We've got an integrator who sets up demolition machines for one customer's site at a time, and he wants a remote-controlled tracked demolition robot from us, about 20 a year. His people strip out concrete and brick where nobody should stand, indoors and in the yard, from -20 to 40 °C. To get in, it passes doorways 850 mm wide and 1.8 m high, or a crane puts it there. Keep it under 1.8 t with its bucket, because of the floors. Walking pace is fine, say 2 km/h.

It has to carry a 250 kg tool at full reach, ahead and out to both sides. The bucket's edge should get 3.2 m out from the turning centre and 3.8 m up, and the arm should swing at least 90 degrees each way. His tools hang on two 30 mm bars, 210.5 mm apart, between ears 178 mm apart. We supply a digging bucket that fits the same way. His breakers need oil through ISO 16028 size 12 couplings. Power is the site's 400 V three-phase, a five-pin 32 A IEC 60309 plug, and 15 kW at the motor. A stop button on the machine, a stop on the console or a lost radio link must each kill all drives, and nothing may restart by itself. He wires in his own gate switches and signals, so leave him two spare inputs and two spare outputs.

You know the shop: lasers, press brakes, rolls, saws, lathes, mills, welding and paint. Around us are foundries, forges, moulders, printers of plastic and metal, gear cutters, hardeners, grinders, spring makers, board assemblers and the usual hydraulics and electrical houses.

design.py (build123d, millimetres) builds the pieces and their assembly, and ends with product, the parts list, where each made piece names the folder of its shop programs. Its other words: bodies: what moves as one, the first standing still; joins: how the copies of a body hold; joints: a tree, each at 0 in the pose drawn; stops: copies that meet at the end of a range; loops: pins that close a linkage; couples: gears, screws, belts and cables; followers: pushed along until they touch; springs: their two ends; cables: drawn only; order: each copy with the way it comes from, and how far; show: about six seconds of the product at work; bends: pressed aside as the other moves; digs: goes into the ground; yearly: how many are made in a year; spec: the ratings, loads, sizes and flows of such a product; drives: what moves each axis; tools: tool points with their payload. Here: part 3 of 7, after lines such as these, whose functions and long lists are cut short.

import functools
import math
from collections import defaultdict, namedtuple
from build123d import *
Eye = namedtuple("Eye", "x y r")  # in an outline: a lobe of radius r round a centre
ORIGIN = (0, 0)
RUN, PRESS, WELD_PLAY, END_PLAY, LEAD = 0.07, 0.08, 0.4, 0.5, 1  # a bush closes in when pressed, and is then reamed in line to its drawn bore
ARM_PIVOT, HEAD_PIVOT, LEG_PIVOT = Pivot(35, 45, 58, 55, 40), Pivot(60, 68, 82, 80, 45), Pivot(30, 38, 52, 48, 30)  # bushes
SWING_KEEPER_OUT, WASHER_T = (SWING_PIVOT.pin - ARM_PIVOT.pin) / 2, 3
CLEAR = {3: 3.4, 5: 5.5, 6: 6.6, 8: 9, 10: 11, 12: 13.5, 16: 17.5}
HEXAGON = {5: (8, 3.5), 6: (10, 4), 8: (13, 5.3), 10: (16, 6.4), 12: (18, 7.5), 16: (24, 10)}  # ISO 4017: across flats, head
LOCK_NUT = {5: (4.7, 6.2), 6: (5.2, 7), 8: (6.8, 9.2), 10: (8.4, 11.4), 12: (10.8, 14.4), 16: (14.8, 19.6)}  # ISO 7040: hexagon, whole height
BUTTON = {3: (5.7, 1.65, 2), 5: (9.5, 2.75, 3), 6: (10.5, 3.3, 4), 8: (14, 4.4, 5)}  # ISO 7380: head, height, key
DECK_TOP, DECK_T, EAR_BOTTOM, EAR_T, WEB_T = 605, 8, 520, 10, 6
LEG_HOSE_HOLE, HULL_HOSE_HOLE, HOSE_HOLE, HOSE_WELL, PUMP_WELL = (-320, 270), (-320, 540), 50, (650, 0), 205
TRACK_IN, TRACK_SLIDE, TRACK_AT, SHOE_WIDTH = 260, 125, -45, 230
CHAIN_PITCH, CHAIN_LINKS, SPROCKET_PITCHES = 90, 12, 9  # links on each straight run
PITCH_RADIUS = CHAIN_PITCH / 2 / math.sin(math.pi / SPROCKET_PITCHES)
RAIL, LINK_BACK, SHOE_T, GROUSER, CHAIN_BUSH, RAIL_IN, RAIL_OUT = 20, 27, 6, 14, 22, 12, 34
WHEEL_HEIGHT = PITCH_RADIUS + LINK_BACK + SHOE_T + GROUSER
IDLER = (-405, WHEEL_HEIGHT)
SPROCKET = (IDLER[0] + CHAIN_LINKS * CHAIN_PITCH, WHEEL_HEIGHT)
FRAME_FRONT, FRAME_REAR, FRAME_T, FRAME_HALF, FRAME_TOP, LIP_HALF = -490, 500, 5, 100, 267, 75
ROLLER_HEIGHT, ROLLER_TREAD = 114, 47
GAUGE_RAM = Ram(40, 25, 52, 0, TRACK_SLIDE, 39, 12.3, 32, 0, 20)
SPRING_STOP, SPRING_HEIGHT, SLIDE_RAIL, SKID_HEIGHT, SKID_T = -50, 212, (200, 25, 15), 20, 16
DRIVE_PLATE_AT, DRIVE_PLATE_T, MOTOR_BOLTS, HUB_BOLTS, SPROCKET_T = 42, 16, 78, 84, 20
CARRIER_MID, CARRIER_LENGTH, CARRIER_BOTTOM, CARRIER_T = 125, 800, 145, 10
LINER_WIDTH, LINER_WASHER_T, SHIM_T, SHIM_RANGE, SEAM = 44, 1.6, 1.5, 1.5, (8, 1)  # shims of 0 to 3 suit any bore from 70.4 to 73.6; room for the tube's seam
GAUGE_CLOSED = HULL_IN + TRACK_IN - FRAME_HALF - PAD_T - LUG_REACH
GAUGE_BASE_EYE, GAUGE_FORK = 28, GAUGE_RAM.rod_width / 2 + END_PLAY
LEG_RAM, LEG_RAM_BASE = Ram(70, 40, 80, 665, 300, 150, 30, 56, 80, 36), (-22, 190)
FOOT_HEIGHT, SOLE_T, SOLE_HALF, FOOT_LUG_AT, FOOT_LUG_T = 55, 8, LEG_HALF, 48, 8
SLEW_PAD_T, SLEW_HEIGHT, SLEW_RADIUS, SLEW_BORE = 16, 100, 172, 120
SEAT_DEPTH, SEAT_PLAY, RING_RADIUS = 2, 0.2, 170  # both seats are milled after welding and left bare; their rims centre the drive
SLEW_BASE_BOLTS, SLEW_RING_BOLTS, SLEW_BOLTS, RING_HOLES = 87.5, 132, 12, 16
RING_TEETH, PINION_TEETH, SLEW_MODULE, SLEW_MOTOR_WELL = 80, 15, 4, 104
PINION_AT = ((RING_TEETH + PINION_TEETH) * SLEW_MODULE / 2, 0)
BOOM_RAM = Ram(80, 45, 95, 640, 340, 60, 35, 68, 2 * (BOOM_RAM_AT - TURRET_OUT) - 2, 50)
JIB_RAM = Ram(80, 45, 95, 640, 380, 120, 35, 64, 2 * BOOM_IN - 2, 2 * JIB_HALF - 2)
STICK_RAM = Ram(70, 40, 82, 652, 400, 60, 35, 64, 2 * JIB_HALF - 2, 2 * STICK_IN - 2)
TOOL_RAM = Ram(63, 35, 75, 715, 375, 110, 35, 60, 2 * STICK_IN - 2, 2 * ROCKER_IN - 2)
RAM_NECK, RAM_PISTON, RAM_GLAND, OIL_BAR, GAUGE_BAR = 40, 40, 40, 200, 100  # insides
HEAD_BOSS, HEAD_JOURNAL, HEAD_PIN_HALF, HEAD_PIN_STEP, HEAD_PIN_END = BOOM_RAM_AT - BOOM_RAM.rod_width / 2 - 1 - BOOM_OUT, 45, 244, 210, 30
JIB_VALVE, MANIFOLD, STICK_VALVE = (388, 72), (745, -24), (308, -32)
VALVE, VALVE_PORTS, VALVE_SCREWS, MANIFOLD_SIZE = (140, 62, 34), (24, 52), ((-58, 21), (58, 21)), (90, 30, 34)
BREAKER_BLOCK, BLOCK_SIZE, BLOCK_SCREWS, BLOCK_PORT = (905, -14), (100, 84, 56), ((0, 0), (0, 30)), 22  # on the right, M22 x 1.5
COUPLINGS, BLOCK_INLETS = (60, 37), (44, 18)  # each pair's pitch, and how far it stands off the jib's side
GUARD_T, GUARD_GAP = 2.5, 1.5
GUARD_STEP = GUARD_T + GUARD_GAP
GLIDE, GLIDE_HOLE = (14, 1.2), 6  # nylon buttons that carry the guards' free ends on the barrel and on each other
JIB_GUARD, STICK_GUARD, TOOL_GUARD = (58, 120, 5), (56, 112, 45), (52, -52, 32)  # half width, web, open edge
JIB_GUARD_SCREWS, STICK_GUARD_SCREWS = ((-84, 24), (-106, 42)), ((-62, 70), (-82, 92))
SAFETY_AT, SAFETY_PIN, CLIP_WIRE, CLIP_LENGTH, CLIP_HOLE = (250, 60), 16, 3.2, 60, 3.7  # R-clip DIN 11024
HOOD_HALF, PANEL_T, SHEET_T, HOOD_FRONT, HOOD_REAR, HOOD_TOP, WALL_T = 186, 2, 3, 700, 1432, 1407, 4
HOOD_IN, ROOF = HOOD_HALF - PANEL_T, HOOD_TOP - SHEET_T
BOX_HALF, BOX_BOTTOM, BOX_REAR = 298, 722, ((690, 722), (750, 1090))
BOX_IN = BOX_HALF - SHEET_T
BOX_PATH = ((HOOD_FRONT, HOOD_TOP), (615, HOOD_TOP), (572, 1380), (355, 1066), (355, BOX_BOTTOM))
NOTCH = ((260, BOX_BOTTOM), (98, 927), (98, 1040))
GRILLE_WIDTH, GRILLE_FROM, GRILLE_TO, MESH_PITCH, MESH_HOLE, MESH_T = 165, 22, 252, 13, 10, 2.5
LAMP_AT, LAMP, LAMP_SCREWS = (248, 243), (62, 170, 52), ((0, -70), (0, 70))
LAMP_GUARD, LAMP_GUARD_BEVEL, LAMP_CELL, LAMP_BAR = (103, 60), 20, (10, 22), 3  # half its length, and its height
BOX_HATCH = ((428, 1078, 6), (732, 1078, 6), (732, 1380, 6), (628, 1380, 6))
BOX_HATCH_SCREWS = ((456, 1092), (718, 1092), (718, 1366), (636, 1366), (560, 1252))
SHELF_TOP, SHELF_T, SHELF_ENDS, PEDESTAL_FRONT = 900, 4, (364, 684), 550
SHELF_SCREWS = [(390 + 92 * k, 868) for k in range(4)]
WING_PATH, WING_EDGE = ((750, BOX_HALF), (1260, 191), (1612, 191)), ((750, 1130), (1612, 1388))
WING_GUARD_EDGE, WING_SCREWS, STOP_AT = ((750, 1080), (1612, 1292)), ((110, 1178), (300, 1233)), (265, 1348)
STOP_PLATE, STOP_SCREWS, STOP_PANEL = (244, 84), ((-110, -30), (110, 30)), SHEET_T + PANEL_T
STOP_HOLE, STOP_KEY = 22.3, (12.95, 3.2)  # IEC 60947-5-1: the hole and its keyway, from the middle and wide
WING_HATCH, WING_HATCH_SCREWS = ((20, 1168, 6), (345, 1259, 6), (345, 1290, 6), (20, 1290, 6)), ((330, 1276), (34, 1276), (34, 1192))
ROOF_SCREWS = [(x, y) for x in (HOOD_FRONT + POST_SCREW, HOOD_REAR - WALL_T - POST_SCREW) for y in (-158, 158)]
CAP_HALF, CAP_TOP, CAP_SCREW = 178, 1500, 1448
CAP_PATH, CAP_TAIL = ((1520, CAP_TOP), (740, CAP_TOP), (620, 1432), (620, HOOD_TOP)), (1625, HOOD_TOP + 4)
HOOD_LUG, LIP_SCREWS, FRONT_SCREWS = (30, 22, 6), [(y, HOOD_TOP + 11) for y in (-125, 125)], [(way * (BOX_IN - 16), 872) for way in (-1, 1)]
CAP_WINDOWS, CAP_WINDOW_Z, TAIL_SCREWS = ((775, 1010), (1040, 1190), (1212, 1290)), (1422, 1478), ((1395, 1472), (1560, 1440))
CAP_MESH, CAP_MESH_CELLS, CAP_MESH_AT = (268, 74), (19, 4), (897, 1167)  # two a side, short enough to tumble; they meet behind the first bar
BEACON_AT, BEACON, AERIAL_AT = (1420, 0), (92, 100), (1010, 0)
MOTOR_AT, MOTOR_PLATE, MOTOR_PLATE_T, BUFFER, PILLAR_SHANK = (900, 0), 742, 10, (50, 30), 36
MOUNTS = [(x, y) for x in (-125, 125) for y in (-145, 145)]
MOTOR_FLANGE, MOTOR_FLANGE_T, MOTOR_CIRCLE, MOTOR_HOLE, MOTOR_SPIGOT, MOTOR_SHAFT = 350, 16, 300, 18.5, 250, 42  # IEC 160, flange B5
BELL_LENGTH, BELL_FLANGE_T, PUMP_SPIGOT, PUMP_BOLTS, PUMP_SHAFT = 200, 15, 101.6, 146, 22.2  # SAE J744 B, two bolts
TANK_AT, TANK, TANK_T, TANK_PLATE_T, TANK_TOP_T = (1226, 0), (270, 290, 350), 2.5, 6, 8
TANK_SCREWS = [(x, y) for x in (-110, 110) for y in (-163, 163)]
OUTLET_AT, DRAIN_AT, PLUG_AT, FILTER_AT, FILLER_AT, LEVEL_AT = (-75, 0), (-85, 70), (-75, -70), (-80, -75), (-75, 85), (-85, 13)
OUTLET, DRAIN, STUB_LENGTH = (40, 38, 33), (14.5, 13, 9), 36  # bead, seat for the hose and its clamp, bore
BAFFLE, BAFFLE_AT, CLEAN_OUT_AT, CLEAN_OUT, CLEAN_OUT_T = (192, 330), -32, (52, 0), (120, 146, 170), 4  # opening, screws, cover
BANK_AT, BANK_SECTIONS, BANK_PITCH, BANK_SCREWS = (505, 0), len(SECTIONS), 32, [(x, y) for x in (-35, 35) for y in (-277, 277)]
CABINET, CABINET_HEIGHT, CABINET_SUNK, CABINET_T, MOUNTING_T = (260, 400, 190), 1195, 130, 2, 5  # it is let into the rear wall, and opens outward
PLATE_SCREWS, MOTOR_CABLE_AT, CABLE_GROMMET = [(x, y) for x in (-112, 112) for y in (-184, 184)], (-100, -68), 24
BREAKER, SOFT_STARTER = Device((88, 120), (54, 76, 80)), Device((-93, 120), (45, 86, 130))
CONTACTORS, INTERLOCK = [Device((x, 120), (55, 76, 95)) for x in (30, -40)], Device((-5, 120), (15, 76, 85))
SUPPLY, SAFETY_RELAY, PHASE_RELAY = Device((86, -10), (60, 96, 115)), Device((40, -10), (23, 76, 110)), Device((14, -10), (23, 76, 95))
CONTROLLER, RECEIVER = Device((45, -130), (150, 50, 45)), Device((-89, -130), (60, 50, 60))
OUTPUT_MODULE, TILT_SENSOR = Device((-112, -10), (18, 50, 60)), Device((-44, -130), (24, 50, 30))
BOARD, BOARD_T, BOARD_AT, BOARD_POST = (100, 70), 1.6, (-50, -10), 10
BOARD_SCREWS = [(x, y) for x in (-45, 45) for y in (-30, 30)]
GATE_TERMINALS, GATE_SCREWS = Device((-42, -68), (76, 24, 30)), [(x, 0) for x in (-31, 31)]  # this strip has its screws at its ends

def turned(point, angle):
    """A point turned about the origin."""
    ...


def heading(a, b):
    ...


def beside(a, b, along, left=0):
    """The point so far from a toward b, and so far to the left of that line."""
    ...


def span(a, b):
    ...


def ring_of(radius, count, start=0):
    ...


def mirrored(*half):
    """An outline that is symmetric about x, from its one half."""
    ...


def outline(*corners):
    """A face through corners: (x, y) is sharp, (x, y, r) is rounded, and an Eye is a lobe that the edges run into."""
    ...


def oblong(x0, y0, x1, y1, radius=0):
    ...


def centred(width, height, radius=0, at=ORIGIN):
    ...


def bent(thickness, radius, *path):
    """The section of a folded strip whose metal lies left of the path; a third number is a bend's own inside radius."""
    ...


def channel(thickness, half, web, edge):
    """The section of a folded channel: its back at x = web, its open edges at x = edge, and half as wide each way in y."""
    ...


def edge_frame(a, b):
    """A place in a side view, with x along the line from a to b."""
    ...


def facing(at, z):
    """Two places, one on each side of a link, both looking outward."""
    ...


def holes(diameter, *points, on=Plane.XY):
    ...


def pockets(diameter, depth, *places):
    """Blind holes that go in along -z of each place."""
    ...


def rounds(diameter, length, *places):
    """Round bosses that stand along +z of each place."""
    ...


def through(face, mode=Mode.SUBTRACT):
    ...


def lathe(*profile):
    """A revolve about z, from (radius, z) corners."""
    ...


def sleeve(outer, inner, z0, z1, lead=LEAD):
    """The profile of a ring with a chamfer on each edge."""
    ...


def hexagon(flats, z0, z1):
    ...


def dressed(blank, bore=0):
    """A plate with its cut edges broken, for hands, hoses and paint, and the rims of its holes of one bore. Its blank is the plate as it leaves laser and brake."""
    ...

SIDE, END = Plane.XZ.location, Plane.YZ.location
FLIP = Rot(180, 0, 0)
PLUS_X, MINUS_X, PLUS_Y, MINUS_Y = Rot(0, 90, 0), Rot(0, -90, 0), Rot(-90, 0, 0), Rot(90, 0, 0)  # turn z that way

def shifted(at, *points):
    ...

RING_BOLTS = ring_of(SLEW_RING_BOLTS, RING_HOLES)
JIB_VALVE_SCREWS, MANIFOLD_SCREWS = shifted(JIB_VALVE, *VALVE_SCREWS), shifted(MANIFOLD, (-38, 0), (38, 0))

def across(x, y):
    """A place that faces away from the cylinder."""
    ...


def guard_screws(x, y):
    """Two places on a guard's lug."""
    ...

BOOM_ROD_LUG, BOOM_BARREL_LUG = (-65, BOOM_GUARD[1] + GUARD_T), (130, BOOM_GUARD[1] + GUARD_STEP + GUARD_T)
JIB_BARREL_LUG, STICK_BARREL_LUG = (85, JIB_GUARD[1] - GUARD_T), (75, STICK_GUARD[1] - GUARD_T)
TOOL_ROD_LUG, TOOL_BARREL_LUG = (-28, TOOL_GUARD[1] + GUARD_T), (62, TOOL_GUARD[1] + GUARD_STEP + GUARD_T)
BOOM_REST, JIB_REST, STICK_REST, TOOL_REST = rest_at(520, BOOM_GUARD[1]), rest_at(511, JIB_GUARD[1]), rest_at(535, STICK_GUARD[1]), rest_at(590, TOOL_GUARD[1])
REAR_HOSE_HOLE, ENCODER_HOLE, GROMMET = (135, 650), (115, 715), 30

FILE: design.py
def make_valve_shelf():
    front, rear = SHELF_ENDS
    with BuildPart() as shelf:
        extrude(Plane.YZ.offset(front) * bent(SHELF_T, SHELF_T, (BOX_IN, SHELF_TOP - 48), (BOX_IN, SHELF_TOP), (-BOX_IN, SHELF_TOP), (-BOX_IN, SHELF_TOP - 48)), rear - front)
        through(oblong(front - 30, -180, front + 70, 180, 20))
        through(oblong(rear - 75, -175, rear + 30, 175, 20))
        holes(CLEAR[6], *SHELF_SCREWS, on=Plane.XZ)
        holes(CLEAR[8], *shifted(BANK_AT, *BANK_SCREWS), on=Plane.XY.offset(SHELF_TOP))
    return dressed(shelf.part)


SLOPE = Location(Plane((BOX_PATH[3][0], 0, BOX_PATH[3][1]), x_dir=(0, -1, 0), z_dir=(BOX_PATH[3][1] - BOX_PATH[2][1], 0, BOX_PATH[2][0] - BOX_PATH[3][0])))
LAMPS = [SLOPE * Pos(way * LAMP_AT[0], LAMP_AT[1]) for way in (1, -1)]
BOX_FRONT_HOLES = [Pos(BOX_PATH[-1][0], *screw) * MINUS_X for screw in FRONT_SCREWS]


def grille_outline(margin):
    half = GRILLE_WIDTH / 2 + margin
    return outline((-half, GRILLE_FROM - margin, 6), (half, GRILLE_FROM - margin, 6), (half, GRILLE_TO + margin, half), (-half, GRILLE_TO + margin, half))


def make_box_front():
    with BuildPart() as front:
        extrude(Plane.XZ * bent(SHEET_T, SHEET_T, *BOX_PATH), BOX_IN, both=True)
        through(Plane.YZ * outline(*NOTCH[:1], (*NOTCH[1], 10), (*NOTCH[2], 10), (-NOTCH[2][0], NOTCH[2][1], 10), (-NOTCH[1][0], NOTCH[1][1], 10), (-NOTCH[0][0], NOTCH[0][1])))
        extrude(SLOPE * grille_outline(0), -SHEET_T, mode=Mode.SUBTRACT)
        pockets(CLEAR[6], SHEET_T, *[lamp * Pos(*screw) for lamp in LAMPS for screw in LAMP_SCREWS])
        pockets(14, SHEET_T, *LAMPS)
        pockets(CLEAR[6], SHEET_T, *BOX_FRONT_HOLES)
    return dressed(front.part)


def make_front_grille():
    step, reach = MESH_PITCH / math.sqrt(2), GRILLE_WIDTH / 2 - 1
    cells = [(i * step, GRILLE_FROM + 6 + j * step) for j in range(26) for i in range(-9, 10) if (i + j) % 2]
    with BuildPart() as grille:
        with BuildSketch():
            add(grille_outline(12))
            with Locations(*[(x, y) for x, y in cells if math.hypot(x, max(y - GRILLE_TO + reach, 0)) < reach]):
                Rectangle(MESH_HOLE, MESH_HOLE, rotation=45, mode=Mode.SUBTRACT)
        extrude(amount=MESH_T)
    return grille.part


def make_box_side():
    with BuildPart() as side:
        extrude(outline(*[(*corner, 2 * SHEET_T) for corner in BOX_PATH[1:4]], BOX_PATH[4], *BOX_REAR, (BOX_REAR[1][0], HOOD_TOP)), SHEET_T)
        through(outline((490, 1108, 10), (702, 1108, 10), (702, 1350, 10), (655, 1350, 10)))
        holes(CLEAR[6], *SHELF_SCREWS, *BOX_HATCH_SCREWS)
    return dressed(side.part)


def make_box_back():
    with BuildPart() as back:
        extrude(oblong(0, 0, span(*BOX_REAR) - 4, BOX_IN - HOOD_HALF - 5), SHEET_T)
    return back.part


def make_box_hatch():
    with BuildPart() as hatch:
        extrude(outline(*BOX_HATCH), SHEET_T)
        holes(CLEAR[6], *BOX_HATCH_SCREWS)
    return dressed(hatch.part)


LAMP_BOLTS = [Pos(way * LAMP[0] / 2, y, LAMP[2] / 2) * turn for way, turn in ((1, PLUS_X), (-1, MINUS_X)) for y in (-45,)]


def make_lamp_guard():
    (half, top), side, pitch = LAMP_GUARD, LAMP[0] / 2 + PANEL_T, [size + LAMP_BAR for size in LAMP_CELL]
    knee, low, folded = half - LAMP_GUARD_BEVEL, top - LAMP_GUARD_BEVEL, half - LAMP_GUARD_BEVEL - 2 * PANEL_T
    path = ((half, low), (knee, top), (-knee, top), (-half, low))
    with BuildPart() as guard:  # a grid with bevelled ends, between two cheeks
        extrude(Plane.XZ * Rot(0, 0, 90) * channel(PANEL_T, side, top, 0), half, both=True)
        through(Plane.YZ * outline((half, 0), (half, low - 9), (folded, top - 5), (folded, top), (-folded, top), (-folded, top - 5), (-half, low - 9), (-half, 0)), Mode.INTERSECT)
        extrude(Plane.YZ * bent(PANEL_T, PANEL_T, *path), side - 3 * PANEL_T, both=True)
        with BuildSketch(Plane.XY.offset(top)):
            with GridLocations(*pitch, 4, 6):
                Rectangle(*LAMP_CELL)
        with BuildSketch(*[Plane.YZ.location * edge_frame(*end) * Pos(span(*end) / 2 + way * 2, 0) * MINUS_Y for end, way in ((path[:2], -1), (path[2:], 1))]):
            with GridLocations(0, pitch[0], 1, 4):
                Rectangle(LAMP_CELL[0], LAMP_CELL[0])
        extrude(amount=-PANEL_T, mode=Mode.SUBTRACT)
        holes(CLEAR[8], (LAMP_BOLTS[0].position.Y, LAMP[2] / 2), on=Plane.YZ)
    return guard.part


def make_roof():
    with BuildPart() as roof:
        extrude(outline(*mirrored((HOOD_FRONT, BOX_IN), (WING_PATH[0][0], BOX_IN), *WING_PATH)), SHEET_T)
        through(oblong(790, -140, 1365, 140, 30))  # fresh air comes in from the cap
        holes(CLEAR[6], *ROOF_SCREWS)
    return dressed(roof.part)


def on_wing(along, height, hand=1):
    """A place on the outside of the right wing (hand 1) or the left (-1), facing outward."""
    a, b = ((x, hand * y) for x, y in WING_PATH[:2])
    return edge_frame(a, b) * Pos(along, 0, height) * (PLUS_Y if hand > 0 else MINUS_Y)


def stop_key(play=0):
    return oblong(0, play - STOP_KEY[1] / 2, STOP_KEY[0] - play, STOP_KEY[1] / 2 - play)


def make_wing_right():
    (x0, z0), (x1, z1) = WING_EDGE
    with BuildPart() as wing:
        extrude(Pos(0, 0, z0) * bent(SHEET_T, SHEET_T, *WING_PATH[:0:-1], beside(*WING_PATH[:2], 1)), ROOF - z0)
        through(Plane.XZ * outline((x0 - 5, z0), (x0 + 5, z0), (x1, z1), (x1, z0 - 1), (x0 - 5, z0 - 1)))
        pockets(STOP_HOLE, SHEET_T, on_wing(*STOP_AT))
        extrude(on_wing(*STOP_AT) * stop_key(), -SHEET_T, mode=Mode.SUBTRACT)
        pockets(CLEAR[6], SHEET_T, *[on_wing(*screw) for screw in (*WING_SCREWS, *WING_HATCH_SCREWS, *shifted(STOP_AT, *STOP_SCREWS))])
        extrude(on_wing(0, 0) * FLIP * outline((52, 1202, 8), (310, 1276, 3), (52, 1276, 8)), SHEET_T, mode=Mode.SUBTRACT)
    return dressed(wing.part)


def make_wing_left():
    with BuildPart() as wing:
        add(make_wing_right().blank)
        mirror(about=Plane.XZ, mode=Mode.REPLACE)
    return dressed(wing.part)


def make_wing_hatch():
    with BuildPart() as hatch:
        extrude(outline(*WING_HATCH), PANEL_T)
        holes(CLEAR[6], *WING_HATCH_SCREWS)
    return dressed(hatch.part)


def make_stop_plate():
    with BuildPart() as plate:  # behind the wing, it takes a blow on the stop button
        extrude(centred(*STOP_PLATE, 6), PANEL_T)
        holes(STOP_HOLE, ORIGIN)
        through(stop_key())
        holes(CLEAR[6], *STOP_SCREWS)
    return plate.part


def make_wing_guard_right():
    (x0, z0), (x1, z1) = WING_GUARD_EDGE
    start = beside(*WING_PATH[:2], 8)
    with BuildPart() as guard:
        extrude(Pos(0, 0, z0) * bent(SHEET_T, 2 * SHEET_T, start, *WING_PATH[1:]), ROOF - z0)
        through(Plane.XZ * outline((x0, z0), (x1, z1), (x1, ROOF - 3), (x0, WING_EDGE[0][1] + 26)), Mode.INTERSECT)
    return dressed(guard.part)


def make_wing_guard_left():
    with BuildPart() as guard:
        add(make_wing_guard_right().blank)
        mirror(about=Plane.XZ, mode=Mode.REPLACE)
    return dressed(guard.part)


CAP_IN = CAP_HALF - SHEET_T


def make_cap_bracket():
    with BuildPart() as bracket:
        extrude(Plane.YZ * Rot(0, 0, 90) * channel(SHEET_T, CAP_IN, 0, CAP_SCREW - HOOD_TOP + 13), 15, both=True)
        holes(CLEAR[6], (0, ROOF_SCREWS[0][1]), (0, ROOF_SCREWS[1][1]))
        holes(CLEAR[6], (0, CAP_SCREW - HOOD_TOP), on=Plane.XZ)
    return bracket.part


BEACON_SCREWS, CAP_LIP_HOLES = ring_of(36, 3), [Pos(CAP_PATH[-1][0], *screw) * MINUS_X for screw in LIP_SCREWS]


def make_cap_top():
    with BuildPart() as top:
        extrude(Plane.XZ * bent(SHEET_T, SHEET_T, *CAP_PATH), CAP_IN, both=True)
        face = Plane.XY.offset(CAP_TOP)
        holes(CLEAR[6], *shifted(BEACON_AT, *BEACON_SCREWS), on=face)
        holes(14, BEACON_AT, on=face)
        holes(12.3, AERIAL_AT, on=face)
        pockets(CLEAR[6], SHEET_T, *CAP_LIP_HOLES)
    return top.part


def make_cap_side():
    with BuildPart() as side:
        extrude(outline(CAP_PATH[0], *[(*corner, 2 * SHEET_T) for corner in CAP_PATH[1:3]], CAP_PATH[3], (CAP_TAIL[0], HOOD_TOP), CAP_TAIL), SHEET_T)
        for x0, x1 in CAP_WINDOWS:
            through(oblong(x0, CAP_WINDOW_Z[0], x1, CAP_WINDOW_Z[1], 5))
        holes(CLEAR[6], *[(x, CAP_SCREW) for x, _ in ROOF_SCREWS[::2]], *TAIL_SCREWS)
    return dressed(side.part)


def make_cap_mesh():
    with BuildPart() as mesh:
        with BuildSketch():
            add(centred(*CAP_MESH, 3))
            with GridLocations(MESH_PITCH, MESH_PITCH, *CAP_MESH_CELLS):
                Rectangle(MESH_HOLE, MESH_HOLE, mode=Mode.SUBTRACT)
        extrude(amount=MESH_T)
    return mesh.part


def make_cap_tail():
    top, length, proud = CAP_PATH[0], span(CAP_PATH[0], CAP_TAIL), 2 * PANEL_T + 1
    cheek = outline(beside(top, CAP_TAIL, 0), beside(top, CAP_TAIL, length - 4), (1320, 1474, 4))
    with BuildPart() as tail:
        extrude(SIDE * edge_frame(top, CAP_TAIL) * END * channel(PANEL_T, CAP_HALF + PANEL_T, proud, 0), length - 4)
        for y in (CAP_HALF, -CAP_HALF - PANEL_T):
            extrude(Plane.XZ.offset(y) * cheek, PANEL_T)
        holes(CLEAR[6], *TAIL_SCREWS, on=Plane.XZ)
    return dressed(tail.part)


# ================================================================ Power unit
MOTOR_BOLT_RING = ring_of(MOTOR_CIRCLE / 2, 4)
PILLAR = MOTOR_PLATE - BUFFER[1] - DECK_TOP


def make_motor_pillar():
    shank, head = PILLAR_SHANK / 2, BUFFER[0] / 2
    with BuildPart() as pillar:
        lathe((0, 0), (shank - 1, 0), (shank, 1), (shank, PILLAR - 15), (head, PILLAR - 8), (head, PILLAR - 1), (head - 1, PILLAR), (5, PILLAR), (5, PILLAR - 31),
              (4.25, PILLAR - 31), (4.25, PILLAR - 37), (0, PILLAR - 39.5))
    return pillar.part


def make_motor_plate():
    with BuildPart() as plate:
        extrude(outline(*mirrored((-174, 30, 10), (-150, 172, 22), (150, 172, 22), (174, 30, 10))), MOTOR_PLATE_T)
        holes(PUMP_WELL - 5, ORIGIN)
        holes(CLEAR[16], *MOTOR_BOLT_RING)
        holes(CLEAR[10], *MOUNTS)
    return plate.part


def make_tank_wall():
    length, width, height = TANK
    with BuildPart() as wall:  # two of these make the tank's four sides
        extrude(channel(TANK_T, width / 2, length / 2, 0), height)
    return wall.part


def make_tank_floor():
    with BuildPart() as floor:
        extrude(centred(TANK[0] + 12, 2 * TANK_SCREWS[1][1] + 26, 8), TANK_PLATE_T)
        holes(CLEAR[8], *TANK_SCREWS)
        holes(OUTLET[0] + WELD_PLAY, OUTLET_AT)
        holes(DRAIN[0] + WELD_PLAY, DRAIN_AT)
        holes(12, PLUG_AT)
    return floor.part


FILTER_SCREWS, FILLER_SCREWS, CLEAN_OUT_SCREWS = ring_of(45, 2, 90), ring_of(32, 3), ring_of(CLEAN_OUT[1] / 2, 6, 30)


def make_tank_top():
    with BuildPart() as top:
        extrude(centred(TANK[0] + 12, TANK[1] + 12, 8), TANK_TOP_T)
        holes(67, FILTER_AT)
        holes(45, FILLER_AT)
        holes(12, LEVEL_AT)
        holes(CLEAN_OUT[0], CLEAN_OUT_AT)
        holes(6, *shifted(CLEAN_OUT_AT, *CLEAN_OUT_SCREWS))
        holes(8, *shifted(FILTER_AT, *FILTER_SCREWS))
        holes(5, *shifted(FILLER_AT, *FILLER_SCREWS))
    return top.part


def make_tank_baffle():
    with BuildPart() as baffle:  # returned oil goes round its far end, and gives off its air, before it reaches the outlet
        extrude(oblong(0, 0, *BAFFLE), PANEL_T)
    return baffle.part


def hose_stub(bead, seat, bore):
    corners = sleeve(bead, bore, -STUB_LENGTH, 20, 0.5)
    with BuildPart() as stub:
        lathe(*corners[:3], (bead / 2, 6 - STUB_LENGTH), (seat / 2, 6 - STUB_LENGTH), (seat / 2, -8), (bead / 2, -8), *corners[3:])
    return stub.part


def make_tank_outlet():
    return hose_stub(*OUTLET)  # for a DN38 suction hose


def make_drain_stub():
    return hose_stub(*DRAIN)  # for a DN12 hose, which brings the oil that leaks into the cases of pump and motors


DEVICES = (BREAKER, *CONTACTORS, INTERLOCK, SOFT_STARTER, SAFETY_RELAY, PHASE_RELAY, SUPPLY, CONTROLLER, OUTPUT_MODULE, TILT_SENSOR, RECEIVER)


def device_screws(device):
    return [(0, way * (device.size[1] / 2 + 7)) for way in (1, -1)]


def make_mounting_plate():
    with BuildPart() as plate:
        extrude(centred(CABINET[0] - 16, CABINET[1] - 12, 5), MOUNTING_T)
        holes(CLEAR[6], *PLATE_SCREWS)
        holes(5, *[screw for device in DEVICES for screw in shifted(device.at, *device_screws(device))])
        holes(5, *shifted(GATE_TERMINALS.at, *GATE_SCREWS))
        holes(3, *shifted(BOARD_AT, *BOARD_SCREWS))
        holes(CABLE_GROMMET, MOTOR_CABLE_AT)
    return plate.part


def make_driver_board():
    with BuildPart() as board:  # switches the work lamps, the beacon and the cooler's fan
        extrude(centred(*BOARD), BOARD_T)
        holes(3.2, *BOARD_SCREWS)
    return board.part


# ================================================================ Bought: fasteners and fittings
def make_hex_bolt(size, length):
    flats, head = HEXAGON[size]
    with BuildPart() as bolt:
        hexagon(flats, 0, head)
        rounds(size, length, FLIP)
    return bolt.part


def make_button_screw(size, length):
    head, height, key = BUTTON[size]
    with BuildPart() as screw:
        lathe((0, -length), (size / 2, -length), (size / 2, 0), (head / 2, 0), (head / 2, height * 0.3), (key * 0.7, height), (0, height))
        extrude(Pos(0, 0, height) * outline(*ring_of(key / math.sqrt(3), 6)), -height * 0.6, mode=Mode.SUBTRACT)
    return screw.part


def make_set_screw(size, length):
    with BuildPart() as screw:
        rounds(size, length, FLIP)
        extrude(outline(*ring_of(size / 2 / math.sqrt(3), 6)), -size / 2, mode=Mode.SUBTRACT)
    return screw.part


def make_earth_nut():
    with BuildPart() as nut:
        hexagon(HEXAGON[6][0], 0, LOCK_NUT[6][0])
        holes(6, ORIGIN)
    return nut.part


def make_lock_nut(size):
    flats, (height, whole) = HEXAGON[size][0], LOCK_NUT[size]
    with BuildPart() as nut:
        hexagon(flats, 0, height)
        rounds(flats - 1, whole, Location())
        holes(size, ORIGIN)
    return nut.part


WELD_NUT, WELD_STUD = {6: (10, 5), 8: (14, 6.5)}, 12  # DIN 928: across flats, height


def make_weld_nut(size=6):
    flats, height = WELD_NUT[size]
    with BuildPart() as nut:
        extrude(centred(flats, flats, 1), height)
        holes(size, ORIGIN)
    return nut.part


def make_large_weld_nut():
    return make_weld_nut(8)


def make_weld_stud():
    with BuildPart() as stud:
        rounds(6, WELD_STUD, FLIP)
    return stud.part


def grommet(diameter, bore, panel, overhang):
    hole, rim, lip = diameter / 2, diameter / 2 + overhang, 4.2
    with BuildPart() as ring:
        lathe((bore / 2, -lip), (rim, -lip, 1), (rim, 0), (hole, 0), (hole, panel), (rim, panel), (rim, panel + lip, 1), (bore / 2, panel + lip))
    return ring.part


def make_rubber_grommet():
    return grommet(GROMMET, 20, WALL_T, 3)


def make_cable_grommet():
    return grommet(CABLE_GROMMET, 16, MOUNTING_T, 1.5)


def hose_grommet(panel, hole=HOSE_HOLE):
    seat, bore, rim, barb, top = hole / 2, hole / 2 - 5, hole / 2 + 4, hole / 2 + 1.2, panel + 4
    with BuildPart() as ring:  # it is pushed in until its barb snaps out; a hose's crimped end passes beside the other hose
        lathe((bore, -4), (seat - 1, -4), (barb, -1), (barb, 0), (seat, 0), (seat, panel), (rim, panel), (rim, top, 2), (bore, top, 2))
    return ring.part


def make_r_clip():
    grip, loop, bend, y = (SAFETY_PIN + CLIP_WIRE) / 2 + 0.05, 2.4 * CLIP_WIRE, 2 * CLIP_WIRE, 3.2 * CLIP_WIRE
    x = math.sqrt((grip + bend) ** 2 - y ** 2)
    back = -x - math.sqrt((bend + loop) ** 2 - (y - loop) ** 2)
    to_bend, to_grip, tip = loop / (loop + bend), grip / (grip + bend), CLIP_LENGTH + back - loop - CLIP_WIRE / 2
    with BuildPart() as clip:
        with BuildLine():
            Line((tip, 0), (back, 0))
            arc = TangentArc((back, 0), (back - to_bend * (x + back), loop + to_bend * (y - loop)), tangent=(-1, 0))
            for end in ((-to_grip * x, to_grip * y), (to_grip * x, to_grip * y), (x + 0.77 * bend, y - 0.64 * bend)):
                arc = TangentArc(arc @ 1, end, tangent=arc % 1)
        with BuildSketch(Plane((tip, 0, 0), z_dir=(-1, 0, 0))):
            Circle(CLIP_WIRE / 2)
        sweep()
    return clip.part


EARTH_LUG_T, EARTH_BARREL = 1, Pos(26.5, 0, 3.4) * PLUS_X


def make_earth_lug():
    with BuildPart() as lug:
        extrude(outline(Eye(*ORIGIN, 6), (14, -2.4), (14, 2.4)), EARTH_LUG_T)
        rounds(6.7, 13.5, EARTH_BARREL * Pos(0, 0, -13.5))
        holes(6.4, ORIGIN)
    return lug.part


def make_large_washer():
    with BuildPart() as washer:
        lathe(*sleeve(30, 10.5, 0, 2.5, 0.1))
    return washer.part


def make_liner_washer():
    with BuildPart() as washer:
        lathe(*sleeve(18, 6.4, 0, LINER_WASHER_T, 0.1))
    return washer.part


def make_hard_washer():
    with BuildPart() as washer:
        lathe(*sleeve(30, 17, 0, WASHER_T, 0.1))
    return washer.part


def make_grease_nipple():
    with BuildPart() as nipple:
        lathe((0, -5.5), (3, -5.5), (3, 3), (2.45, 4.4), (2.45, 5.8), (3.25, 6.8), (3.25, 7.9), (1.6, 10.5), (0, 10.5))
        hexagon(7, 0, 3)
    return nipple.part


def make_large_grease_nipple():
    with BuildPart() as nipple:
        lathe((0, -5.5), (5, -5.5), (5, 3), (2.45, 4.4), (2.45, 5.8), (3.25, 6.8), (3.25, 7.9), (1.6, 10.5), (0, 10.5))
        hexagon(11, 0, 3)
    return nipple.part


def make_board_post():
    with BuildPart() as spacer:
        hexagon(5.5, 0, BOARD_POST)
        rounds(3, 6, FLIP)
        pockets(3, 7, Pos(0, 0, BOARD_POST))
    return spacer.part


PORT, PORT_PITCH, PORT_DEPTH, FITTING_LENGTH, ELBOW = 16, 1.5, 11, 62, (34, 58)  # M16 x 1.5 ports


def make_hose_fitting():
    with BuildPart() as fitting:
        lathe((0, -10), (PORT / 2, -10), (PORT / 2, 26), (10, 28), (10, FITTING_LENGTH), (0, FITTING_LENGTH))
        hexagon(21, 0, 7)
        hexagon(19, 11, 24)
        holes(8, ORIGIN)
    return fitting.part


def make_hose_elbow():
    rise, reach = ELBOW
    with BuildPart() as elbow:
        with BuildLine(Plane.XZ):
            FilletPolyline((0, 0), (0, rise), (reach, rise), radius=14)
        with BuildSketch():
            Circle(6.5)
        sweep()
        rounds(PORT, 10, FLIP)
        hexagon(19, 0, 16)
        rounds(20, reach - 24, Pos(24, 0, rise) * PLUS_X)
    return elbow.part


def make_quick_coupling():
    with BuildPart() as coupling:  # ISO 16028 size 12, for a breaker's hoses
        lathe((0, -10), (BLOCK_PORT / 2, -10), (BLOCK_PORT / 2, 0), (13, 0), (13, 2), (15, 2), (15, 24), (19, 26), (19, 70), (17, 72), (0, 72))
        hexagon(32, 2, 20)
    return coupling.part


TRUNK_FITTING_LENGTH = 72


def make_breaker_fitting():
    with BuildPart() as fitting:
        lathe((0, -10), (BLOCK_PORT / 2, -10), (BLOCK_PORT / 2, 32), (13, 34), (13, TRUNK_FITTING_LENGTH), (0, TRUNK_FITTING_LENGTH))
        hexagon(27, 0, 9)
        hexagon(27, 13, 30)
        holes(12, ORIGIN)
    return fitting.part


def make_valve_cartridge():
    with BuildPart() as cartridge:
        lathe((0, -10), (PORT / 2, -10), (PORT / 2, 30), (5, 32), (5, 54), (0, 54))
        hexagon(19, 0, 18)
        hexagon(15, 34, 44)
    return cartridge.part


VALVE_PORT_PLACES = [Pos(way * x, y * VALVE[1] / 2, VALVE[2] / 2) * turn for x, y, turn in zip(VALVE_PORTS, (1, -1), (PLUS_Y, MINUS_Y)) for way in (-1, 1)]
CARTRIDGE_PLACES = [Pos(way * VALVE[0] / 2, 0, VALVE[2] / 2) * turn for way, turn in ((1, PLUS_X), (-1, MINUS_X))]
MANIFOLD_PORTS, MANIFOLD_SINK = [Pos(x, MANIFOLD_SIZE[1] / 2, 23) * PLUS_Y for x in (-20, 20)], 10


def make_holding_valve():
    with BuildPart() as valve:
        extrude(centred(*VALVE[:2], 2), VALVE[2])
        pockets(PORT, PORT_DEPTH, *VALVE_PORT_PLACES, *CARTRIDGE_PLACES)
        holes(CLEAR[6], *VALVE_SCREWS)
    return valve.part


def make_hose_manifold():
    with BuildPart() as block:
        extrude(centred(*MANIFOLD_SIZE[:2], 2), MANIFOLD_SIZE[2])
        pockets(PORT, PORT_DEPTH, *MANIFOLD_PORTS)
        pockets(12, MANIFOLD_SINK, *[Pos(x - MANIFOLD[0], 0, MANIFOLD_SIZE[2]) for x, _ in MANIFOLD_SCREWS])
        holes(CLEAR[6], *[(x - MANIFOLD[0], 0) for x, _ in MANIFOLD_SCREWS])
    return block.part


BLOCK_PORTS = [Pos(way * COUPLINGS[0] / 2, BLOCK_SIZE[1] / 2, COUPLINGS[1]) * PLUS_Y for way in (-1, 1)]
BLOCK_FEEDS = [Pos(BLOCK_SIZE[0] / 2, way * BLOCK_INLETS[0] / 2, BLOCK_INLETS[1]) * PLUS_X for way in (-1, 1)]


def make_breaker_block():
    with BuildPart() as block:
        extrude(centred(*BLOCK_SIZE[:2], 2), BLOCK_SIZE[2])
        pockets(BLOCK_PORT, PORT_DEPTH, *BLOCK_PORTS, *BLOCK_FEEDS)
        pockets(12, MANIFOLD_SINK + BLOCK_SIZE[2] - MANIFOLD_SIZE[2], *[Pos(*screw, BLOCK_SIZE[2]) for screw in BLOCK_SCREWS])
        holes(CLEAR[6], *BLOCK_SCREWS)
    return block.part


# ================================================================ Bought: cylinders, along x from the base pin
PORT_STUB, LUG_HALF, LUG_THREAD, PIPE, REST, SOCKET = 28, 14, 15, 12, 16, 22
BOOM_PORTS = [Pos(215, -62, z) * MINUS_X for z in (-30, 30)]
JIB_PORTS = [Pos(440, 78, z) * PLUS_X for z in (-16, 16)]
STICK_PORTS = [Pos(x, 87, -35) for x in (168, 208)]  # on the far side of the guard, so that the hoses bend on about 60 at the tightest as the cylinder swings
TOOL_PORTS = [Pos(98, 52, -18) * PLUS_X, Pos(540, 54, 18) * MINUS_X]
TOOL_FITTING = TOOL_PORTS[1] * Pos(0, 0, PORT_STUB)
LEG_PORTS = [Pos(95, -36, z) * MINUS_Y for z in (-13, 13)]
BOOM_SOCKET, JIB_SOCKET, STICK_SOCKET = Pos(75, -58) * MINUS_X, Pos(440, 78, 38) * PLUS_X, Pos(130, 81, -22)  # of the stroke sensors
EYE_NIPPLES = {JIB_RAM: (180, 60), STICK_RAM: (135, 45), TOOL_RAM: (180, -30), BOOM_RAM: (None, -52), LEG_RAM: (130, None)}  # on base and rod; other eyes are greased through their pins


def eye_nipple(ram, end):
    """The place of the grease nipple on the base's eye (end 0) or the rod's (1), if it has one."""
    angle = EYE_NIPPLES.get(ram, (None, None))[end]
    return [] if angle is None else [Rot(0, 0, angle) * Pos(ram.eye / 2, 0) * PLUS_X]


def bore_start(ram):
    return ram.closed - ram.front - RAM_GLAND - ram.stroke - RAM_PISTON

def ram_barrel(ram, ports, lug=None, rest=None, socket=None, spread=1):
    """The first port feeds the piston's side, the second the rod's; a steel pipe leads from each that isn't at its end of the bore."""
    end, chambers = ram.closed - ram.front, (bore_start(ram) - 8, bore_start(ram) + ram.stroke + RAM_PISTON + 8)
    with BuildPart() as barrel:
        rounds(ram.eye, ram.base_width, Pos(0, 0, -ram.base_width / 2))
        extrude(oblong(0, -ram.eye * 0.35, RAM_NECK + 2, ram.eye * 0.35), ram.rod / 2, both=True)
        rounds(ram.tube, end - RAM_NECK, Pos(RAM_NECK, 0) * PLUS_X)
        for port, chamber in zip(ports, chambers):
            x, y, z = port.position
            extrude(Pos(0, 0, z) * oblong(x - 11, math.copysign(12, y), x + 11, y + math.copysign(11, y)), 11, both=True)
            if x > chambers[0] or chamber > chambers[0]:
                radial = Rot(heading(ORIGIN, (y, spread * z)), 0, 0) * Pos(0, ram.tube / 2 + PIPE / 2 - 1)
                rounds(PIPE, abs(chamber - x), radial * Pos(min(x, chamber), 0) * PLUS_X)
                rounds(PIPE + 2, PIPE + 4, radial * Pos(chamber, PIPE / 2 + 1) * MINUS_Y)
        rounds(20, PORT_STUB, *ports)
        if socket:
            x, y, z = socket.position
            extrude(Pos(0, 0, z) * oblong(x - 8, math.copysign(12, y), x + 8, y + math.copysign(8, y)), 8, both=True)
            rounds(12, SOCKET, socket)
        if lug:
            extrude(oblong(lug[0] - 22, 0, lug[0] + 22, lug[1]), LUG_HALF, both=True)
            pockets(8, LUG_THREAD, *guard_screws(*lug))
            extrude(oblong(rest[0] - REST / 2, 0, rest[0] + REST / 2, rest[1]), REST / 2, both=True)
            pockets(GLIDE_HOLE, 2 * GUARD_T, across(*rest))
        pockets(ram.bore, ram.stroke + RAM_PISTON, Pos(bore_start(ram), 0) * MINUS_X)
        pockets(ram.rod + 0.1, RAM_GLAND + 1, Pos(end, 0) * PLUS_X)
        holes(ram.pin, ORIGIN)
        for nipple in eye_nipple(ram, 0):
            pockets(6, ram.eye / 2, nipple)
    return barrel.part


JIB_LUG_HALF, STICK_LUG_HALF = JIB_GUARD[0] - GUARD_STEP - GUARD_T, STICK_GUARD[0] - GUARD_STEP - 2 * GUARD_T


def side_screws(half, screws):
    return [Pos(*screw, way * half) * turn for way, turn in ((1, Location()), (-1, FLIP)) for screw in screws]


def ram_rod(ram, pin, lug=None, half=LUG_HALF, screws=()):
    """The rod with its piston, its eye on the origin."""
    tail = bore_start(ram) - ram.closed
    with BuildPart() as rod:
        rounds(ram.eye, ram.rod_width, Pos(0, 0, -ram.rod_width / 2))
        rounds(ram.rod, -tail - ram.eye / 2, Pos(tail, 0) * PLUS_X)
        extrude(oblong(-ram.eye / 2 - 8, -ram.rod / 2 - 2, 0, ram.rod / 2 + 2), min(ram.rod / 2, ram.rod_width / 2 - 1), both=True)
        rounds(ram.bore - 0.1, RAM_PISTON, Pos(tail, 0) * PLUS_X)
        if lug:
            extrude(lug, half, both=True)
            pockets(8, LUG_THREAD, *screws)
        holes(pin, ORIGIN)
        for nipple in eye_nipple(ram, 1):
            pockets(6, ram.eye / 2, nipple)
        with Locations(*facing(ORIGIN, ram.rod_width / 2)):
            CounterSinkHole(pin / 2 - LEAD, pin / 2 + 1.5 * LEAD, counter_sink_angle=90)
    return rod.part


def make_boom_cylinder_barrel():
    return ram_barrel(BOOM_RAM, BOOM_PORTS, BOOM_BARREL_LUG, BOOM_REST, BOOM_SOCKET)


def make_boom_cylinder_rod():
    x, y = BOOM_ROD_LUG
    lug = outline((-20, -15), (x + 22, y), (x - 22, y), (x - 22, y + 20), (-52, y + 24), (-45, -15))
    return ram_rod(BOOM_RAM, HEAD_JOURNAL, lug, screws=guard_screws(x, y))


def make_jib_cylinder_barrel():
    return ram_barrel(JIB_RAM, JIB_PORTS, JIB_BARREL_LUG, JIB_REST, JIB_SOCKET)


def make_jib_cylinder_rod():
    lug = outline((-25, -10), (-25, 12), Eye(*JIB_GUARD_SCREWS[1], 12), (-100, 10), (-80, -10))
    return ram_rod(JIB_RAM, ARM_PIVOT.pin, lug, JIB_LUG_HALF, side_screws(JIB_LUG_HALF, JIB_GUARD_SCREWS))


def make_stick_cylinder_barrel():
    return ram_barrel(STICK_RAM, STICK_PORTS, STICK_BARREL_LUG, STICK_REST, STICK_SOCKET, spread=2)


def make_stick_cylinder_rod():
    lug = outline((-15, 20), (-52, 78), Eye(*STICK_GUARD_SCREWS[1], 11), (-72, 56), (-40, 15))
    return ram_rod(STICK_RAM, ARM_PIVOT.pin, lug, STICK_LUG_HALF, side_screws(STICK_LUG_HALF, STICK_GUARD_SCREWS))


def make_tool_cylinder_barrel():
    with BuildPart() as barrel:
        add(ram_barrel(TOOL_RAM, TOOL_PORTS, TOOL_BARREL_LUG, TOOL_REST))
        pockets(PORT, PORT_DEPTH, TOOL_FITTING)
    return barrel.part


def make_tool_cylinder_rod():
    x, y = TOOL_ROD_LUG
    return ram_rod(TOOL_RAM, ARM_PIVOT.pin, oblong(x - 22, y, x + 22, -10), screws=guard_screws(x, y))


def make_leg_cylinder_barrel():
    return ram_barrel(LEG_RAM, LEG_PORTS, spread=2)  # its pipe lies aside, to pass the leg's hinge


def make_leg_cylinder_rod():
    with BuildPart() as rod:  # its eye has a cross tube out to the foot's lugs, which keeps the pin from bending
        add(ram_rod(LEG_RAM, LEG_PIVOT.pin))
        Cylinder(21, 2 * (FOOT_LUG_AT - END_PLAY))
        holes(LEG_PIVOT.pin, ORIGIN)
    return rod.part


GAUGE_BASE, GAUGE_PISTON, GAUGE_BASE_PIN = 22, 20, (-CARRIER_T - GAUGE_BASE_EYE / 2, 0)
GAUGE_PORTS = [Pos(x, 0, GAUGE_RAM.tube / 2 + 8) for x in (20, 172)]


def make_gauge_cylinder_barrel():
    ram, start = GAUGE_RAM, 4
    with BuildPart() as barrel:  # both eyes have spherical bearings, so that the beams alone guide the track
        rounds(ram.tube, GAUGE_CLOSED - ram.front - start, Pos(start, 0) * PLUS_X)
        extrude(outline((start, -12), (start, 12), Eye(*GAUGE_BASE_PIN, GAUGE_BASE_EYE / 2)), ram.rod_width / 2, both=True)
        rounds(18, GAUGE_PORTS[0].position.Z, *[port * FLIP for port in GAUGE_PORTS])
        pockets(ram.bore, ram.stroke + GAUGE_PISTON, Pos(GAUGE_BASE, 0) * MINUS_X)
        pockets(ram.rod + 0.1, 40, Pos(GAUGE_CLOSED - ram.front, 0) * PLUS_X)
        holes(ram.pin, GAUGE_BASE_PIN)
    return barrel.part


def make_gauge_cylinder_rod():
    ram, tail = GAUGE_RAM, Pos(GAUGE_BASE - GAUGE_CLOSED, 0) * PLUS_X
    with BuildPart() as rod:
        rounds(ram.rod, GAUGE_CLOSED - GAUGE_BASE - 24, tail)
        rounds(ram.bore - 0.1, GAUGE_PISTON, tail)
        extrude(outline((-26, -10), Eye(*ORIGIN, ram.eye / 2), (-26, 10)), ram.rod_width / 2, both=True)
        holes(ram.pin, ORIGIN)
    return rod.part


# ================================================================ Bought: undercarriage
@functools.cache
def make_track_chain():
    step, run = 360 / SPROCKET_PITCHES, CHAIN_LINKS * CHAIN_PITCH
    pins = [(IDLER[0] + k * CHAIN_PITCH, WHEEL_HEIGHT + PITCH_RADIUS) for k in range(CHAIN_LINKS + 1)]
    pins += shifted(SPROCKET, *[turned((0, PITCH_RADIUS), -step * k) for k in range(1, 5)])
    pins += [(IDLER[0] + run - (k + 0.5) * CHAIN_PITCH, WHEEL_HEIGHT - PITCH_RADIUS) for k in range(CHAIN_LINKS)]
    pins += shifted(IDLER, *[turned((0, PITCH_RADIUS), step * k) for k in range(4, 0, -1)])
    links = [edge_frame(a, b) * Pos(span(a, b) / 2, 0) for a, b in zip(pins, pins[1:] + pins[:1])]
    low, top, tip, half = LINK_BACK - 0.5, LINK_BACK + SHOE_T, LINK_BACK + SHOE_T + GROUSER, CHAIN_PITCH / 2
    with BuildPart() as shoe:
        ribs = [corner for x in (30, -14) for corner in ((x + 7, top), (x + 4, tip), (x - 4, tip), (x - 7, top))]
        extrude(outline((1 - half, low), (half - 1, low), (half - 1, top), *ribs, (1 - half, top)), SHOE_WIDTH / 2, both=True)
        holes(20, (8, 0), on=Plane.XZ)
        holes(11, (-31, 62), (-31, -62), on=Plane.XZ)
    with BuildPart() as chain:  # the links of each rail run into one another
        with BuildSketch(Plane.XY.offset(RAIL_IN), Plane.XY.offset(-RAIL_OUT)):
            add(offset(outline(*pins), LINK_BACK, kind=Kind.INTERSECTION, mode=Mode.PRIVATE))
            add(offset(outline(*pins), -RAIL, kind=Kind.INTERSECTION, mode=Mode.PRIVATE), mode=Mode.SUBTRACT)
            add([link * centred(36, 16, 0, (0, 10)) for link in links], mode=Mode.SUBTRACT)
        extrude(amount=RAIL_OUT - RAIL_IN)
        rounds(CHAIN_BUSH, 2 * RAIL_OUT + 8, *[Pos(*pin, -RAIL_OUT - 4) for pin in pins])
        add([link * shoe.part for link in links])
    return chain.part


IDLER_TREAD = PITCH_RADIUS * math.cos(math.pi / SPROCKET_PITCHES) - RAIL - 0.1
SPRING_SEAT = Pos(SPRING_STOP - IDLER[0], SPRING_HEIGHT - WHEEL_HEIGHT) * PLUS_X
YOKE_END, STUD = 144, 34


def make_idler_wheel():
    with BuildPart() as wheel:
        lathe(*mirrored((20.1, 46), (40, 46), (48, 14), (85, 14), (92, RAIL_OUT - 2), (IDLER_TREAD, RAIL_OUT - 2), (IDLER_TREAD, RAIL_IN - 2), (IDLER_TREAD + 15, RAIL_IN - 5)))
    return wheel.part


def make_idler_yoke():
    with BuildPart() as yoke:
        extrude(Plane.XZ * outline(*mirrored((YOKE_END - 20, 47), (-30, 47), (-30, 80), (YOKE_END, 80))), 22, both=True)
        extrude(oblong(YOKE_END - 20, 0, YOKE_END, 72), 45, both=True)
        rounds(40, 96, Pos(0, 0, -48))
        for z in (FRAME_HALF - FRAME_T - SLIDE_RAIL[1] - END_PLAY, -FRAME_HALF):
            extrude(Pos(0, 0, z) * centred(400, SLIDE_RAIL[2] + 2 * END_PLAY), FRAME_T + SLIDE_RAIL[1] + END_PLAY, mode=Mode.SUBTRACT)
    return yoke.part


def make_track_tensioner():
    length = SPRING_STOP - IDLER[0] - YOKE_END
    coils = [corner for k in range(7) for corner in ((28, -20 - 25 * k), (38, -24 - 25 * k), (38, -34 - 25 * k), (28, -38 - 25 * k))]
    with BuildPart() as tensioner:  # a recoil spring round a grease cylinder
        lathe((0, STUD), (8, STUD), (8, 0), (38, 0), (38, -12), (28, -12), *coils, (28, 12 - length), (38, 12 - length), (38, -length), (0, -length))
    return tensioner.part


ROLLER_HALF = LIP_HALF - FRAME_T
ROLLER_THREADS = [Pos(0, 0, ROLLER_HALF), Pos(0, 0, -ROLLER_HALF) * FLIP]


def make_roller_shaft():
    with BuildPart() as shaft:
        lathe(*mirrored((0, ROLLER_HALF), (22, ROLLER_HALF), (22, 62.5), (15, 62.5)))
        pockets(12, 24, *ROLLER_THREADS)
    return shaft.part


def make_roller_wheel():
    with BuildPart() as wheel:
        lathe(*mirrored((15.1, 62), (35, 62), (55, 50), (55, RAIL_OUT + 9), (ROLLER_TREAD, RAIL_OUT + 6), (ROLLER_TREAD, RAIL_IN - 2), (36, RAIL_IN - 6)))
    return wheel.part


MOTOR_THREADS = [Pos(*bolt, -DRIVE_PLATE_AT) * FLIP for bolt in ring_of(MOTOR_BOLTS, 6, 30)]
HUB_THREADS = [Pos(*bolt, -SPROCKET_T / 2) for bolt in ring_of(HUB_BOLTS, 8)]
TRAVEL_END = -112


def make_travel_motor():
    with BuildPart() as motor:  # piston motor, spring brake and the spindle of the planetary stages
        lathe((0, TRAVEL_END), (58, TRAVEL_END), (65, TRAVEL_END + 7), (65, -DRIVE_PLATE_AT), (92, -DRIVE_PLATE_AT), (92, -27), (45, -27), (45, 70), (0, 70))
        pockets(10, 15, *MOTOR_THREADS)
    return motor.part


def make_travel_hub():
    with BuildPart() as hub:
        lathe((45.1, -26), (98, -26), (98, -SPROCKET_T / 2), (70, -SPROCKET_T / 2), (70, 98), (66, 102), (0, 102), (0, 71), (45.1, 71))
        pockets(10, 16, *HUB_THREADS)
    return hub.part


# ================================================================ Bought: slew drive, standing on z = 0
SLEW_BASE_THREADS = [Pos(*bolt) * FLIP for bolt in ring_of(SLEW_BASE_BOLTS, SLEW_BOLTS, 15)]
SLEW_RING_THREADS = [Pos(*bolt, SLEW_HEIGHT) for bolt in RING_BOLTS]
PINION, RACE, GEAR_CASE, ENCODER = Pos(*PINION_AT), 108, (18, 76), (36, 20)
RING_PITCH, PINION_PITCH = RING_TEETH * SLEW_MODULE / 2, PINION_TEETH * SLEW_MODULE / 2  # radii


def make_slew_housing():
    floor, top = GEAR_CASE
    with BuildPart() as housing:  # with the inner race of the ball ring
        lathe((SLEW_BORE / 2, 0), (SLEW_RADIUS, 0), (SLEW_RADIUS, top), (RING_PITCH + 2, top), (RING_PITCH + 2, floor), (RACE, floor), (RACE, 48), (RACE + 8, 56), (RACE, 64),
              (RACE, 92), (SLEW_BORE / 2, 92))
        rounds(96, top, PINION)
        pockets(2 * PINION_PITCH + 2, top - floor - 4, PINION * Pos(0, 0, top - 4))
        pockets(32.2, floor, PINION * Pos(0, 0, floor))
        revolve(Plane.XZ * oblong(RACE + 20, floor, RING_PITCH + 2, SLEW_HEIGHT), Axis.Z, mode=Mode.SUBTRACT)
        pockets(16, 30, *SLEW_BASE_THREADS)
    return housing.part


def make_slew_ring():
    inner, low, high = RACE + 0.1, GEAR_CASE[0] + 1, GEAR_CASE[1] + 1
    with BuildPart() as ring:  # the outer race, with its teeth inside the housing
        lathe((inner, low), (RING_PITCH, low), (RING_PITCH, high), (RING_RADIUS, high), (RING_RADIUS, SLEW_HEIGHT), (inner, SLEW_HEIGHT), (inner, 64.1), (inner + 8, 56), (inner, 47.9))
        pockets(16, 30, *SLEW_RING_THREADS)
    return ring.part


def make_slew_pinion():
    with BuildPart() as pinion:
        rounds(2 * PINION_PITCH - 0.4, GEAR_CASE[1] - GEAR_CASE[0] - 5, Pos(0, 0, GEAR_CASE[0] + 0.5))
    return pinion.part


SLEW_MOTOR_PORTS = [Pos(50, 0, z) * PLUS_X for z in (-75, -95, -170)]  # two lines and the drain


def make_slew_motor():
    with BuildPart() as motor:  # with its spring brake; it hangs in the hull
        lathe((16.1, 0), (48, 0), (48, -14), (42, -14), (42, -130), (47, -130), (47, -200), (0, -200), (0, -120), (30.1, -120), (30.1, -90), (16.1, -90))
        rounds(18, 12, *[port * Pos(0, 0, -12) for port in SLEW_MOTOR_PORTS])
    return motor.part


def make_slew_motor_rotor():
    with BuildPart() as rotor:
        lathe((0, GEAR_CASE[0] + 0.5), (16, GEAR_CASE[0] + 0.5), (16, -90.5), (30, -90.5), (30, -119.5), (0, -119.5))
    return rotor.part


def make_slew_encoder():
    with BuildPart() as encoder:  # reads the pinion
        rounds(*ENCODER, Pos(0, 0, GEAR_CASE[1]))
    return encoder.part


# ================================================================ Bought: power unit, with z = 0 on the motor plate
MOTOR_NUTS = [Pos(*bolt, BELL_FLANGE_T + MOTOR_FLANGE_T) for bolt in MOTOR_BOLT_RING]
PUMP_FACE = BELL_FLANGE_T - BELL_LENGTH
PUMP_EARS = ring_of(PUMP_BOLTS / 2, 2, 90)
BELL_THREADS = [Pos(*ear, PUMP_FACE) * FLIP for ear in PUMP_EARS]
MOTOR_GLAND = Pos(188, -40, 470)
HUB_SCREWS = [Pos(r + 20, 0, z) * PLUS_X for r, z in ((MOTOR_SHAFT / 2 + 3, BELL_FLANGE_T - 60), (PUMP_SHAFT / 2 + 2.8, PUMP_FACE + 40))]
INSPECTION = Pos(98, 0, HUB_SCREWS[1].position.Z) * PLUS_X
SUCTION_PORT, PRESSURE_PORT = Pos(58, 0, PUMP_FACE - 150) * PLUS_X, Pos(-58, 0, PUMP_FACE - 150) * MINUS_X
CASE_PORT = Pos(58, 12, PUMP_FACE - 60) * PLUS_X


def make_motor_stator():
    face = BELL_FLANGE_T
    with BuildPart() as motor:
        lathe((22.6, face - 5), (MOTOR_SPIGOT / 2, face - 5), (MOTOR_SPIGOT / 2, face), (MOTOR_FLANGE / 2, face), (MOTOR_FLANGE / 2, face + MOTOR_FLANGE_T), (110, face + MOTOR_FLANGE_T),
              (110, 75), (130, 85), (130, 440), (152, 440), (152, 525), (125, 555), (0, 555), (0, 451), (22.6, 451), (22.6, 400), (80.5, 400), (80.5, 110), (22.6, 110))
        extrude([Pos(0, 0, 95) * Rot(0, 0, 15 * k) * oblong(125, -2.5, 152, 2.5) for k in range(2, 23)], 346)
        extrude(Pos(0, 0, 330) * oblong(120, -70, 215, 70, 10), 120)
        rounds(32, 22, MOTOR_GLAND * Pos(0, 0, -22))
        pockets(MOTOR_HOLE, MOTOR_FLANGE_T, *MOTOR_NUTS)
    return motor.part


def make_motor_rotor():
    face, radius = BELL_FLANGE_T, MOTOR_SHAFT / 2
    with BuildPart() as rotor:
        lathe((0, face - 110), (radius, face - 110), (radius, face), (22.5, face), (22.5, 111), (80, 111), (80, 399), (22.5, 399), (22.5, 450), (0, 450))
        extrude(Pos(0, 0, face - 100) * oblong(0, -6, radius + 3, 6), 80)  # key 12 x 8
    return rotor.part


def make_jaw_coupling():
    top, bottom = BELL_FLANGE_T - 25, PUMP_FACE + 22
    with BuildPart() as coupling:
        lathe((0, bottom), (40, bottom), (40, bottom + 40), (52, bottom + 40), (52, top - 70), (42, top - 70), (42, top), (0, top))
        pockets(MOTOR_SHAFT, 85, Pos(0, 0, top))
        extrude(Pos(0, 0, top) * oblong(0, -6, MOTOR_SHAFT / 2 + 3.3, 6), -85, mode=Mode.SUBTRACT)
        pockets(PUMP_SHAFT, 36, Pos(0, 0, bottom) * FLIP)
        extrude(Pos(0, 0, bottom) * oblong(0, -3.2, PUMP_SHAFT / 2 + 3, 3.2), 36, mode=Mode.SUBTRACT)
        pockets(8, 30, *[place * Pos(0, 0, 10) for place in HUB_SCREWS])
    return coupling.part


def make_bell_housing():
    with BuildPart() as bell:
        lathe((PUMP_SPIGOT / 2, PUMP_FACE), (98, PUMP_FACE), (98, 0), (MOTOR_FLANGE / 2, 0), (MOTOR_FLANGE / 2, BELL_FLANGE_T), (MOTOR_SPIGOT / 2, BELL_FLANGE_T),
              (MOTOR_SPIGOT / 2, BELL_FLANGE_T - 6), (90, BELL_FLANGE_T - 6), (90, PUMP_FACE + 20), (PUMP_SPIGOT / 2, PUMP_FACE + 20))
        holes(CLEAR[16], *MOTOR_BOLT_RING)
        pockets(12, 20, *BELL_THREADS)
        pockets(25, 20, INSPECTION)
    return bell.part


def make_inspection_plug():
    with BuildPart() as plug:
        lathe((0, 0), (11, 0), (11, -9), (12, -9), (12.6, -8), (12.6, 0), (13.5, 0), (13.5, 1.5), (0, 1.5))
    return plug.part


def make_pump_body():
    with BuildPart() as pump:
        extrude(Pos(0, 0, PUMP_FACE) * outline(Eye(*PUMP_EARS[0], 15), Eye(-1, 0, 60), Eye(*PUMP_EARS[1], 15), Eye(1, 0, 60)), -14)
        extrude(Pos(0, 0, PUMP_FACE - 14) * centred(112, 112, 30), -180)
        extrude(Pos(0, 0, PUMP_FACE - 40) * oblong(-92, -40, -50, 40, 6), -55)  # load-sensing and power regulator
        rounds(PUMP_SPIGOT, 9, Pos(0, 0, PUMP_FACE))
        rounds(50, 24, SUCTION_PORT * Pos(0, 0, -4))
        rounds(40, 24, PRESSURE_PORT * Pos(0, 0, -4))
        rounds(22, 24, CASE_PORT * Pos(0, 0, -4))
        pockets(PUMP_SHAFT + 0.2, 180, Pos(0, 0, PUMP_FACE + 9))
        pockets(86, 82, Pos(0, 0, PUMP_FACE - 59))
        holes(CLEAR[12], *PUMP_EARS, on=Plane.XY.offset(PUMP_FACE))
    return pump.part


def make_pump_rotor():
    radius = PUMP_SHAFT / 2
    with BuildPart() as rotor:  # shaft and cylinder block
        lathe(*[(r, PUMP_FACE + z) for r, z in ((0, 58), (radius, 58), (radius, -60), (42, -60), (42, -140), (radius, -140), (radius, -170), (0, -170))])
        extrude(Pos(0, 0, PUMP_FACE + 25) * oblong(0, -3.2, radius + 2.8, 3.2), 30)
    return rotor.part


def make_motor_buffer():
    with BuildPart() as buffer:
        rounds(*BUFFER, Location())
        rounds(10, BUFFER[1] + 56, Pos(0, 0, -28))
    return buffer.part


FILTER_PORT = Pos(0, 0, 30) * Rot(0, 0, 200) * PLUS_X * Pos(0, 0, 50)


def make_return_filter():
    with BuildPart() as unit:
        lathe((0, -210), (32, -210), (33, 0), (35, 0), (35, 52), (20, 60), (0, 60))
        extrude(outline(Eye(*FILTER_SCREWS[0], 10), Eye(1, 0, 38), Eye(*FILTER_SCREWS[1], 10), Eye(-1, 0, 38)), 10)
        rounds(34, 30, FILTER_PORT * Pos(0, 0, -30))
        pockets(22, 55, FILTER_PORT)
        pockets(30, 250, Pos(0, 0, 40))
        holes(CLEAR[8], *FILTER_SCREWS)
    return unit.part
